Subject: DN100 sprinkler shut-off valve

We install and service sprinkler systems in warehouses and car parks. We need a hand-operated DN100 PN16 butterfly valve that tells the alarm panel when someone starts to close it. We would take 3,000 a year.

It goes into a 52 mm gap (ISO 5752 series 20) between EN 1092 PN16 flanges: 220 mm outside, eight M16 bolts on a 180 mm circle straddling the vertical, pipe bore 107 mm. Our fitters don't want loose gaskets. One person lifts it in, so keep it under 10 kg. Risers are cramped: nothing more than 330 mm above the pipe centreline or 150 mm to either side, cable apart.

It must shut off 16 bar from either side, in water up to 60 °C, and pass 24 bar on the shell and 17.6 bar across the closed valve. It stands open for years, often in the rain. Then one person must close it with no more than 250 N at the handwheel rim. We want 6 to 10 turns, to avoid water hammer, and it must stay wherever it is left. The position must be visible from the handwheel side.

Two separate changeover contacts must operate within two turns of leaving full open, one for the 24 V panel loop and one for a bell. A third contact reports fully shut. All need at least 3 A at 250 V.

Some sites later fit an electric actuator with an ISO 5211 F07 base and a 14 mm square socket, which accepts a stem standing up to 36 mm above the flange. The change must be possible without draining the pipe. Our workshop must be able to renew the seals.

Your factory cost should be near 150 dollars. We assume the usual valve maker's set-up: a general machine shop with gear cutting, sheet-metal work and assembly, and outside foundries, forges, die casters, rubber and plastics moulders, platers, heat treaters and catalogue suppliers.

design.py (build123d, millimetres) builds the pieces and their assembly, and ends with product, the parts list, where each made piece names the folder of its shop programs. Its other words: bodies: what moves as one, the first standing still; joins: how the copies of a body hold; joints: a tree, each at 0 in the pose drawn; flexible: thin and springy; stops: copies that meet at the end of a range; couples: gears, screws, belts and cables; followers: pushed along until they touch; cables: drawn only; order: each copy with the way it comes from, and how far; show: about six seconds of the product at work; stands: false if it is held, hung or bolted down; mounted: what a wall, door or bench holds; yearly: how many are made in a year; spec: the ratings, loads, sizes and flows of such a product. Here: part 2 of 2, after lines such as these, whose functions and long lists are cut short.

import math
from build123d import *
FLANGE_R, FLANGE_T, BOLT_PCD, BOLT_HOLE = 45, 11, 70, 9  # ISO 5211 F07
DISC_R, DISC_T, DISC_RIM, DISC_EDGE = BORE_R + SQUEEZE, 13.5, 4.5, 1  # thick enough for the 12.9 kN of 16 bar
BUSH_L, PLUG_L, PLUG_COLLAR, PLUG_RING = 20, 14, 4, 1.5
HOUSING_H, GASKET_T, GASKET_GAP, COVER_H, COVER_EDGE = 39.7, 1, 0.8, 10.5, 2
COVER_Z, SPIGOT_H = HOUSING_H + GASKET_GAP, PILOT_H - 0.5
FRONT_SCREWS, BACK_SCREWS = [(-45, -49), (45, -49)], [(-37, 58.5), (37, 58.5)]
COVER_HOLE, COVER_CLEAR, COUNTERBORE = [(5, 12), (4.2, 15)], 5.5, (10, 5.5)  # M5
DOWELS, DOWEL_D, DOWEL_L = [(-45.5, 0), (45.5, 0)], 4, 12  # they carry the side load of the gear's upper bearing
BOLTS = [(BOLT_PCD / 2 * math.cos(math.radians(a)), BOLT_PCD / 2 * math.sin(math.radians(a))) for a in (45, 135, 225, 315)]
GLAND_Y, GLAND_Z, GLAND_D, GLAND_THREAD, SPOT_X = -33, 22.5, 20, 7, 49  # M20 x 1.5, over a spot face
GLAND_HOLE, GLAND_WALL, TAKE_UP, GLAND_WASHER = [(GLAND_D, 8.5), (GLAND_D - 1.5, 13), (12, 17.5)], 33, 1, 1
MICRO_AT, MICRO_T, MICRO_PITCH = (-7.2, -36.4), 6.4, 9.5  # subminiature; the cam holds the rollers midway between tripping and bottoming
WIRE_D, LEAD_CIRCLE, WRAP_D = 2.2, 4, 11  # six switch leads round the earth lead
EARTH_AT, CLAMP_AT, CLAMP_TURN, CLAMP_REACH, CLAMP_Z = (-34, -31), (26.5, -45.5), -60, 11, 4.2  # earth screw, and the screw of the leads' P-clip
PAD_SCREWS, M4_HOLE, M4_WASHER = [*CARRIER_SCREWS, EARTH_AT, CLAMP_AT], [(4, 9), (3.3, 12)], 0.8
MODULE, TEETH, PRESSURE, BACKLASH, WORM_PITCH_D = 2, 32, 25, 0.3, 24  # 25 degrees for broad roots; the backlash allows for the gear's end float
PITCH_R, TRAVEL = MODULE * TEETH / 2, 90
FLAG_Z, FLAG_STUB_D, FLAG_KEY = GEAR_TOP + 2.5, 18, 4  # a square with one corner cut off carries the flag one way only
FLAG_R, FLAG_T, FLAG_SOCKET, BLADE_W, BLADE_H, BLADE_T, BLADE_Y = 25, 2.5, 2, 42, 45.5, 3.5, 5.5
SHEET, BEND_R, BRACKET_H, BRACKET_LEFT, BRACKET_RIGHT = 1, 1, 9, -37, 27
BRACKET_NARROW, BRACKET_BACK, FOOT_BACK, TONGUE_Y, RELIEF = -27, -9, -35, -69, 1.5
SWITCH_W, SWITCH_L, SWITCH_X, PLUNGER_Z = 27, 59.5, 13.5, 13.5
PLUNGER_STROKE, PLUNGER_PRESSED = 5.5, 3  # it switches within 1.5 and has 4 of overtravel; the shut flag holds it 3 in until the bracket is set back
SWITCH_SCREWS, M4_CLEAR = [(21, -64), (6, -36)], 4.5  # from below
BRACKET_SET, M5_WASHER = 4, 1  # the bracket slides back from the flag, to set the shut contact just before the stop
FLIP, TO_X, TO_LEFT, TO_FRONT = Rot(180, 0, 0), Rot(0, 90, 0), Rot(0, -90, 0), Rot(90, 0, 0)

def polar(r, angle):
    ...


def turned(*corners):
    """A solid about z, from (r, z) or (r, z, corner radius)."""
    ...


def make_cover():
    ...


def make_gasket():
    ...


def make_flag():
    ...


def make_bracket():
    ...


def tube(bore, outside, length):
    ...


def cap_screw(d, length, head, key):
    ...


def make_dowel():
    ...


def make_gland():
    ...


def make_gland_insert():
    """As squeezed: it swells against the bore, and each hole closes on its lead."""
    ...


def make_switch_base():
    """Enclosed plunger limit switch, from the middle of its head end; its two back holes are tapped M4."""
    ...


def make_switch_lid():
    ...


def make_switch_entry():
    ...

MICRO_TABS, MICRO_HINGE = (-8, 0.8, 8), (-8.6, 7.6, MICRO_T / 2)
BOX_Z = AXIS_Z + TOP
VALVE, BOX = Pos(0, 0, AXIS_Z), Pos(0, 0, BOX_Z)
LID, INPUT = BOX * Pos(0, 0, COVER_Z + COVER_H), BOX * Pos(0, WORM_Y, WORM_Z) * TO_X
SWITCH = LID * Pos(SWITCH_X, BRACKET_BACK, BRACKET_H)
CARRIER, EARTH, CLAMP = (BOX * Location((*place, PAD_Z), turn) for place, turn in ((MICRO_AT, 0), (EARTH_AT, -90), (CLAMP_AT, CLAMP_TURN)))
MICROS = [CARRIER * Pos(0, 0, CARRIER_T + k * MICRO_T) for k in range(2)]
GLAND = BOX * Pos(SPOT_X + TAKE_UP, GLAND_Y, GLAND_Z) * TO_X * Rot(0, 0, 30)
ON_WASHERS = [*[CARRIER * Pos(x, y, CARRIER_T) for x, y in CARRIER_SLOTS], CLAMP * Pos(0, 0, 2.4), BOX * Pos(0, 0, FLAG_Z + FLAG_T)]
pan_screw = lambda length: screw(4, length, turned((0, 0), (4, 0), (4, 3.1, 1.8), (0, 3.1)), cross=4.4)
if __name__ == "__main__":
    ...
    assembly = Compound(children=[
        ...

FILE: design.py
        GLAND * make_gland(),  # Cable gland-1
        GLAND * Pos(0, 0, -TAKE_UP - GLAND_HOLE[1][1]) * make_gland_insert(),  # Gland insert-1
        *[BOX * Pos(x, y, HOUSING_H - DOWEL_L / 2) * make_dowel() for x, y in DOWELS],  # Dowel

        BOX * Pos(0, 0, HOUSING_H + (GASKET_GAP - GASKET_T) / 2) * make_gasket(),  # Gasket-1
        BOX * Pos(0, 0, COVER_Z) * make_cover(),  # Cover-1
        *[LID * Pos(x, y, -COUNTERBORE[1]) * cap_screw(5, 16, 8.5, 4) for x, y in BACK_SCREWS],  # Cover screw
        *[LID * Pos(x, y, SHEET) * tube(5.3, 10, M5_WASHER) for x, y in FRONT_SCREWS],  # Bracket washer
        *[LID * Pos(x, y, SHEET + M5_WASHER) * cap_screw(5, 20, 8.5, 4) for x, y in FRONT_SCREWS],  # Bracket screw
        BOX * Pos(0, 0, FLAG_Z) * make_flag(),  # Flag-1
        ON_WASHERS[3] * Pos(0, 0, M4_WASHER) * pan_screw(10),  # Flag screw-1
        LID * make_bracket(),  # Bracket-1
        SWITCH * make_switch_base(),  # Limit switch-1
        SWITCH * make_switch_lid(),  # Limit switch lid-1
        SWITCH * Pos(0, -50.5, 14.5) * TO_FRONT * make_switch_entry(),  # Limit switch entry-1
        SWITCH * Pos(0, BLADE_Y - BRACKET_BACK, PLUNGER_Z) * TO_FRONT * turned((0, 0), (3, 0, 2.5), (3, 16), (0, 16)),  # Limit switch plunger-1
        *[LID * Pos(x, y, BRACKET_H - SHEET) * FLIP * pan_screw(6) for x, y in SWITCH_SCREWS],  # Switch screw
    ])

RED, LIMIT = "#d8221a paint", "enclosed plunger limit switch 5 A 250 V, IP65"
MICRO = "subminiature microswitch with lever, roller, 20 x 10, 5 A, solder"
BUSH = {"material": "mild steel strip with sintered bronze and PTFE lining", "finish": "tin-plated steel"}
TURNS, BAR, SEATING = TRAVEL * TEETH, 16, 55  # degrees of the handwheel, rated pressure, N m at the disc
BUNDLE = [(GLAND_WALL + 2, GLAND_Z, 0), (56, GLAND_Z, 0), (92, 13, 20), (118, 2, 29), (144, -27, 65), (153.5, -70, 91), (146, -111, 104)]  # x, z, fall


def at(place, *point):
    return list((place * Pos(*point)).position)


def put(*copies, way=(0, 0, 1), travel=40):
    return {"put": list(copies), "from": list(way), "travel": travel}


def copies(name, count):
    return [f"{name}-{k + 1}" for k in range(count)]


def bundle(side=0.0, across=0.0):
    """The hanging lead bundle, or a lead that lies off its middle."""
    return [["frame", [x + across * math.sin(math.radians(a)), GLAND_Y + side, BOX_Z + z + across * math.cos(math.radians(a))], [polar(1, -a)[0], 0, polar(1, -a)[1]]] for x, z, a in BUNDLE]


def clamped(side=0.0, across=0.0):
    """A lead's way through the P-clip, where the seven lie tight, and on through the gland."""
    tight, way = WIRE_D / LEAD_CIRCLE, [*polar(1, CLAMP_TURN + 90), 0]
    return [["frame", at(CLAMP, -CLAMP_REACH - tight * side, y, CLAMP_Z + tight * across), way] for y in (-5, 5)] + bundle(side, across)


def lead(k, colour):
    """From one of the six switch terminals, along the front wall and out through the gland."""
    x, y, z = at(MICROS[k // 3], MICRO_TABS[k % 3], -8.5, MICRO_T / 2)
    lane = [["frame", [turn, y - 4.5, z + WIRE_D * (k % 3 - 1)], [1, 0, 0]] for turn in (x + 4, 7)]
    return {"d": WIRE_D, "finish": f"{colour} plastic", "through": [["frame", [x, y, z], [0, -1, 0]], *lane, *clamped(*polar(LEAD_CIRCLE, (240, 180, 300, 0, 120, 60)[k]))]}


def earth_lead():
    lane = [["frame", at(CARRIER, x, -13, 1), [1, 0, 0]] for x in (-22, 5)]
    return {"d": WIRE_D, "finish": "green plastic", "through": [["frame", at(EARTH, 10, 0, 1.65), [0, -1, 0]], *lane, *clamped()]}


product = {
    "name": "Wafer butterfly valve DN100 PN16 with worm gear and tamper switches",
    "yearly": 3000,
    "pieces": {
        "Body": {"folder": "body", "material": "ductile iron", "finish": RED},
        "Seat": {"folder": "seat", "material": "rubber EPDM", "finish": "black rubber"},
        "Disc": {"folder": "disc", "material": "ductile iron", "finish": "nickel"},
        # Both stems and the input shaft are cut from bar sold hardened and tempered (1.4021 QT800, yield 600 MPa)
        "Upper stem": {"folder": "upper_stem", "material": "stainless steel 420", "finish": "stainless steel"},
        "Lower stem": {"folder": "lower_stem", "material": "stainless steel 420", "finish": "stainless steel"},
        "Rating plate": {"folder": "rating_plate", "material": "aluminium 5052-H32", "finish": "aluminium"},
        "Housing": {"folder": "housing", "material": "cast iron", "finish": RED},
        "Cover": {"folder": "cover", "material": "cast iron", "finish": RED},
        "Gasket": {"folder": "gasket", "material": "rubber NBR", "finish": "black rubber"},
        "Sector gear": {"folder": "sector_gear", "material": "ductile iron", "finish": "cast iron"},  # pearlitic EN-GJS-700-2, phosphated and greased
        "Worm": {"folder": "worm", "material": "steel C45", "finish": "bright steel"},
        "Input shaft": {"folder": "input_shaft", "material": "stainless steel 420", "finish": "stainless steel"},
        "Handwheel": {"folder": "handwheel", "material": "cast iron", "finish": RED},
        "Flag": {"folder": "flag", "material": "ASA", "finish": "#fbd316 plastic"},
        "Bracket": {"folder": "bracket", "material": "steel DC01", "finish": "zinc steel"},
        "Switch plate": {"folder": "switch_plate", "material": "galvanised steel DX51D", "finish": "zinc steel"},
        "Stem bush": {"bought": "wrapped composite bush 16 x 18 x 20", **BUSH, "grams": 8},
        "Top bush": {"bought": "wrapped composite bush 18 x 20 x 20", **BUSH, "grams": 9},
        "Shaft bush": {"bought": "flanged composite bush 12 x 14 x 12, flange 20", **BUSH, "grams": 5},
        "Stem O-ring": {"bought": "ORING 18.5x2", "material": "rubber EPDM"},
        "Hub O-ring": {"bought": "ORING 24.5x2", "material": "rubber NBR"},
        "Shaft seal": {"bought": "rotary shaft seal 12 x 19 x 5, nbr", "material": "rubber NBR", "finish": "black rubber", "grams": 2},
        "Circlip": {"bought": "bore circlip DIN 472 35 x 1.5, groove 37 x 1.6", "material": "spring steel", "finish": "blackened spring steel", "grams": 3.3},
        "Retainer": {"bought": "plain washer DIN 125 19 x 34 x 3", "material": "mild steel S235", "finish": "zinc steel", "grams": 15},
        "Plug": {"bought": "screw plug DIN908 M20x1.5, steel, hexagon socket 10", "material": "mild steel S235", "finish": "zinc steel", "grams": 42,
                 "threads": [{"male": True, "d": 20, "pitch": 1.5, "from": [0, 0, -2.25], "to": [0, 0, -PLUG_L]}]},
        "Plug ring": {"bought": "flat sealing ring DIN 7603 20 x 24 x 1.5, copper, for M20", "material": "copper, annealed", "finish": "copper", "grams": 1.8},
        "Drive pin": {"bought": "grooved pin 2 x 5, round head, steel, ISO 8746", "material": "mild steel", "finish": "zinc steel", "grams": 0.2},
        "Spring washer": {"bought": "spring lock washer M8, DIN 127 B, 8.1 x 14.8 x 2", "material": "spring steel", "finish": "zinc steel", "grams": 1.6},
        "Mounting bolt": {"bought": "ISO4017 M8x22", "finish": "zinc steel"},
        "Worm pin": {"bought": "slotted spring pin ISO 8752 4 x 18, heavy duty, 11.24 kN", "material": "spring steel", "finish": "oiled spring steel", "grams": 1.1},
        "Handwheel pin": {"bought": "slotted spring pin ISO 8752 4 x 20, heavy duty, 11.24 kN", "material": "spring steel", "finish": "oiled spring steel", "grams": 1.2},
        "Stop screw": {"bought": "ISO4017 M6x50", "finish": "zinc steel"},  # class 8.8
        "Thread seal": {"bought": "thread seal washer M6, 12.7 x 1.3, nitrile lip in a steel ring", "material": "mild steel", "finish": "zinc steel", "grams": 0.8},
        "Locknut": {"bought": "ISO4032 M6", "finish": "zinc steel"},
        "Microswitch": {"bought": MICRO, "material": "pbt", "finish": "black plastic", "grams": 1.3},
        "Microswitch terminals": {"bought": MICRO, "material": "brass", "finish": "silver-plated", "grams": 0.3},
        "Microswitch lever": {"bought": MICRO, "material": "stainless steel 301", "finish": "stainless steel", "grams": 0.3},
        "Microswitch screw": {"bought": "ISO4762 M2x16"},
        "Earth terminal": {"bought": "crimp ring terminal M4, red, 0.5-1.5 mm2", "material": "copper, tinned", "finish": "tin", "grams": 0.6},
        "Terminal sleeve": {"bought": "crimp ring terminal M4, red, 0.5-1.5 mm2", "material": "pvc", "finish": "red plastic", "grams": 0.1},
        "Earth washer": {"bought": "spring lock washer M4, DIN 127 B, 4.1 x 7.6 x 0.9", "material": "spring steel", "finish": "zinc steel", "grams": 0.2},
        "Earth screw": {"bought": "ISO7045 M4x8"},
        "P-clip": {"bought": "nylon P-clip 6 mm, 10 wide, M4, black", "material": "pa6", "finish": "black plastic", "grams": 0.65, "flexible": True},
        "Washer": {"bought": "ISO7089 M4", "finish": "zinc steel"},
        "Pad screw": {"bought": "ISO7045 M4x10", "finish": "zinc steel"},
        "Cable gland": {"bought": "hexagon pressure screw M20 x 1.5 for packing glands, nylon", "material": "pa6", "finish": "#e6d6b8 plastic", "grams": 4,
                        "threads": [{"male": True, "d": GLAND_D, "pitch": 1.5, "from": [0, 0, 0], "to": [0, 0, -GLAND_THREAD]}]},
        "Gland washer": {"bought": "pressure washer for M20 packing glands, 12 x 18 x 1", "material": "mild steel", "finish": "zinc steel", "grams": 1.1},
        "Gland insert": {"bought": "multiple sealing insert for M20 glands, seven leads of 2.2, 7.5 long", "material": "rubber NBR", "finish": "black rubber", "grams": 2},
        "Dowel": {"bought": "ISO2338 4x12"},
        "Cover screw": {"bought": "ISO4762 M5x16", "finish": "blackened steel"},
        "Bracket washer": {"bought": "ISO7089 M5", "finish": "zinc steel"},
        "Bracket screw": {"bought": "ISO4762 M5x20", "finish": "blackened steel"},
        "Flag screw": {"bought": "ISO7045 M4x10", "finish": "zinc steel"},
        "Switch screw": {"bought": "ISO7045 M4x6", "finish": "zinc steel"},
        "Limit switch": {"bought": LIMIT, "material": "zinc", "finish": "#686a6e paint", "grams": 80,
                         "threads": [{"male": False, "d": 4, "pitch": 0.7, "from": [x - SWITCH_X, y - BRACKET_BACK, 0], "to": [x - SWITCH_X, y - BRACKET_BACK, 5.5]} for x, y in SWITCH_SCREWS]},
        "Limit switch lid": {"bought": LIMIT, "material": "pbt", "finish": "#0c9fcf plastic", "grams": 12},
        # The top switch is sold with its entry empty; the installer wires and earths it.
        "Limit switch entry": {"bought": LIMIT, "material": "rubber", "finish": "black rubber", "grams": 2},
        "Limit switch plunger": {"bought": LIMIT, "material": "stainless steel 304", "finish": "blackened steel", "grams": 3},
    },
    "bodies": {
        "frame": ["Body-1"],
        "input": ["Input shaft-1", "Worm-1", "Worm pin-1", "Handwheel-1", "Handwheel pin-1"],
        # The lower stem floats between disc and bush, and is taken to turn with the disc
        "stem": ["Upper stem-1", "Disc-1", "Lower stem-1", "Sector gear-1", *copies("Hub O-ring", 2), *copies("Stem O-ring", 2), "Flag-1", "Washer-4", "Flag screw-1"],
        "lever 1": ["Microswitch lever-1"], "lever 2": ["Microswitch lever-2"], "plunger": ["Limit switch plunger-1"],
    },

    "joins": [
        *[[c, "Body-1", "press"] for c in (*copies("Stem bush", 2), "Top bush-1", *copies("Drive pin", 2))],
        *[[c, "Housing-1", "press"] for c in (*copies("Shaft bush", 2), "Shaft seal-1", *copies("Dowel", 2))],
        *[[pin, c, "press"] for pin, hub in (("Worm pin-1", "Worm-1"), ("Handwheel pin-1", "Handwheel-1")) for c in (hub, "Input shaft-1")],
        ["Seat-1", "Body-1", "snap"],  # it has no barb: its flanges spring out on both sides of the body's band
        ["Circlip-1", "Body-1", "snap"],
        ["Gland insert-1", "Housing-1", "press"],  # the gland screw swells it against its bore
        # Sealing threadlocker closes the mounting bolts' through holes and locks the top switch's screws; it is no join here
    ],

    "joints": [
        {"name": "handwheel", "type": "hinge", "on": "frame", "moves": "input", "at": at(INPUT, 0, 0, 0), "axis": [1, 0, 0], "range": [0, TURNS]},
        {"name": "disc", "type": "hinge", "on": "frame", "moves": "stem", "at": at(VALVE, 0, 0, 0), "axis": [0, 0, 1], "range": [0, TRAVEL]},
        *[{"name": f"switch {k + 1}", "type": "hinge", "on": "frame", "moves": f"lever {k + 1}", "at": at(place, *MICRO_HINGE), "axis": [0, 0, -1], "range": [0, 10.5]} for k, place in enumerate(MICROS)],
        {"name": "plunger", "type": "slide", "on": "frame", "moves": "plunger", "at": at(SWITCH, 0, 0, PLUNGER_Z), "axis": [0, 1, 0], "range": [PLUNGER_PRESSED - PLUNGER_STROKE, PLUNGER_PRESSED]},
    ],
    "couples": [{"follows": "disc", "drive": "handwheel", "ratio": 1 / TEETH, "between": ["Sector gear-1", "Worm-1"]}],
    "stops": [{"joint": "disc", "at": angle, "between": ["Sector gear-1", stop]} for angle, stop in zip((0, TRAVEL), copies("Stop screw", 2))],
    "followers": [*[{"joint": f"switch {k}", "between": [f"Microswitch lever-{k}", "Sector gear-1"], "toward": -1} for k in (1, 2)],
                  {"joint": "plunger", "between": ["Limit switch plunger-1", "Flag-1"], "toward": 1}],
    "cables": [*[lead(k, colour) for k, colour in enumerate(("white", "red", "yellow", "black", "blue", "orange"))],
               earth_lead(),
               {"d": WRAP_D, "finish": "clear", "through": bundle()[1:]}],
    "order": [
        put("Body-1"),
        {"put": ["Stem bush-1"], "path": [[0, 0, -30], [0, -60, 0]]},  # pressed from inside the ring on a fixture, whose shoulder sets the depth
        put("Stem bush-2", way=(0, 0, -1), travel=60),  # on a stepped mandrel that bottoms on the plug's seat
        put("Top bush-1"),
        put("Seat-1", way=(0, -1, 0), travel=80),  # it is folded to pass the band
        put("Disc-1", way=(0, -1, 0), travel=60),  # it is pushed in greased and edge first, then turned shut
        {"group": "stem", "steps": [put("Upper stem-1"), put(*copies("Stem O-ring", 2), travel=70)]},  # the rings are spread to pass
        put("@stem", travel=180),
        put("Retainer-1", travel=70),
        put("Circlip-1", travel=70),
        *[put(c, way=(0, 0, -1), travel=90) for c in ("Lower stem-1", "Plug ring-1", "Plug-1")],
        put("Rating plate-1", way=(0, -1, 0)),
        put(*copies("Drive pin", 2), way=(0, -1, 0)),
        {"group": "gearbox", "steps": [
            put("Housing-1"),
            *[{"put": [c], "path": [[s * 15, 0, 0], [0, 0, 40]]} for c, s in zip(copies("Shaft bush", 2), (1, -1))],
            # The throat wraps round the worm, so both are lowered in mesh, and the shaft is passed through afterwards.
            {"group": "gears", "steps": [put("Sector gear-1"), put("Hub O-ring-1", way=(0, 0, -1)), put("Hub O-ring-2"), put("Worm-1", way=(0, 1, 0))]},
            put("@gears", travel=50),
            put("Input shaft-1", way=(1, 0, 0), travel=100),
            put("Worm pin-1"),
            put("Shaft seal-1", way=(1, 0, 0), travel=80)]},
        put("@gearbox", travel=70),
        *[{"put": [f"{name}-{k + 1}"], "path": [[0, 0, -30], [3 * x, 3 * y, 0]]} for name in ("Spring washer", "Mounting bolt") for k, (x, y) in enumerate(BOLTS)],
        put("Handwheel-1", way=(1, 0, 0)),
        {"put": ["Handwheel pin-1"], "path": [[0, 0, 25], [-15, 0, 0], [0, 0, 60]]},
        *[step for k in (1, 2) for step in ({"group": f"stop {k}", "steps": [put(f"Stop screw-{k}"), *[put(f"{c}-{k}", way=(1, 0, 0), travel=55) for c in ("Locknut", "Thread seal")]]},
                                            put(f"@stop {k}", way=(-1, 0, 0), travel=60))],
        # The leads are soldered on before the switch plate goes in.
        {"group": "switches", "steps": [put("Switch plate-1"), *[put(f"Microswitch-{k}", f"Microswitch terminals-{k}", f"Microswitch lever-{k}") for k in (1, 2)],
                                        put(*copies("Microswitch screw", 2))]},
        put("@switches"),
        put("Earth terminal-1", "Terminal sleeve-1"),
        put("Earth washer-1"),
        put("Earth screw-1"),
        put("P-clip-1"),
        put(*copies("Washer", 3)),
        put(*copies("Pad screw", 3)),
        *[put(c, way=(1, 0, 0)) for c in ("Gland insert-1", "Gland washer-1", "Cable gland-1")],
        put(*copies("Dowel", 2)),
        put("Gasket-1"),
        put("Cover-1"),
        put(*copies("Cover screw", 2)),
        put("Flag-1"),
        put("Washer-4", travel=60),
        put("Flag screw-1", travel=60),
        {"group": "top switch", "steps": [put("Bracket-1"), put("Limit switch-1", "Limit switch lid-1", "Limit switch entry-1", "Limit switch plunger-1"),
                                          put(*copies("Switch screw", 2), way=(0, 0, -1))]},
        put("@top switch", travel=60),
        put(*copies("Bracket washer", 2)),
        put(*copies("Bracket screw", 2)),
    ],
    "show": [{"move": {"handwheel": TURNS}, "seconds": 3.5}, {"move": {"handwheel": 0}, "seconds": 3.5}],
    "stands": False,
    "mounted": ["Body-1"],
    "spec": {
        "volts": 24,  # the alarm panel's fused loop
        "mates": [["Body-1", f"PCD {BOLT_PCD}"]],
        "work": [{"drive": "handwheel", "by": "hand", "out": "disc", "travel": TRAVEL, "newtons": 1000 * SEATING}],
        "loads": [{"joint": "disc", "newton_metres": SEATING}, {"joint": "handwheel", "newtons": 300}, {"in": "Body-1", "bar": BAR},
                  {"on": "Disc-1", "newtons": round(BAR / 10 * math.pi * DISC_R ** 2), "way": [0, 1, 0], "at": at(VALVE, 0, -DISC_T / 2, 0)}],
        "flows": [{"of": "water", "bar": BAR, "in": at(VALVE, 30, -22, 0), "out": at(VALVE, 30, 22, 0), "open": {"handwheel": TURNS}, "shut": {"handwheel": 0}, "bore": 40}],  # on one side of the open disc
    },
}
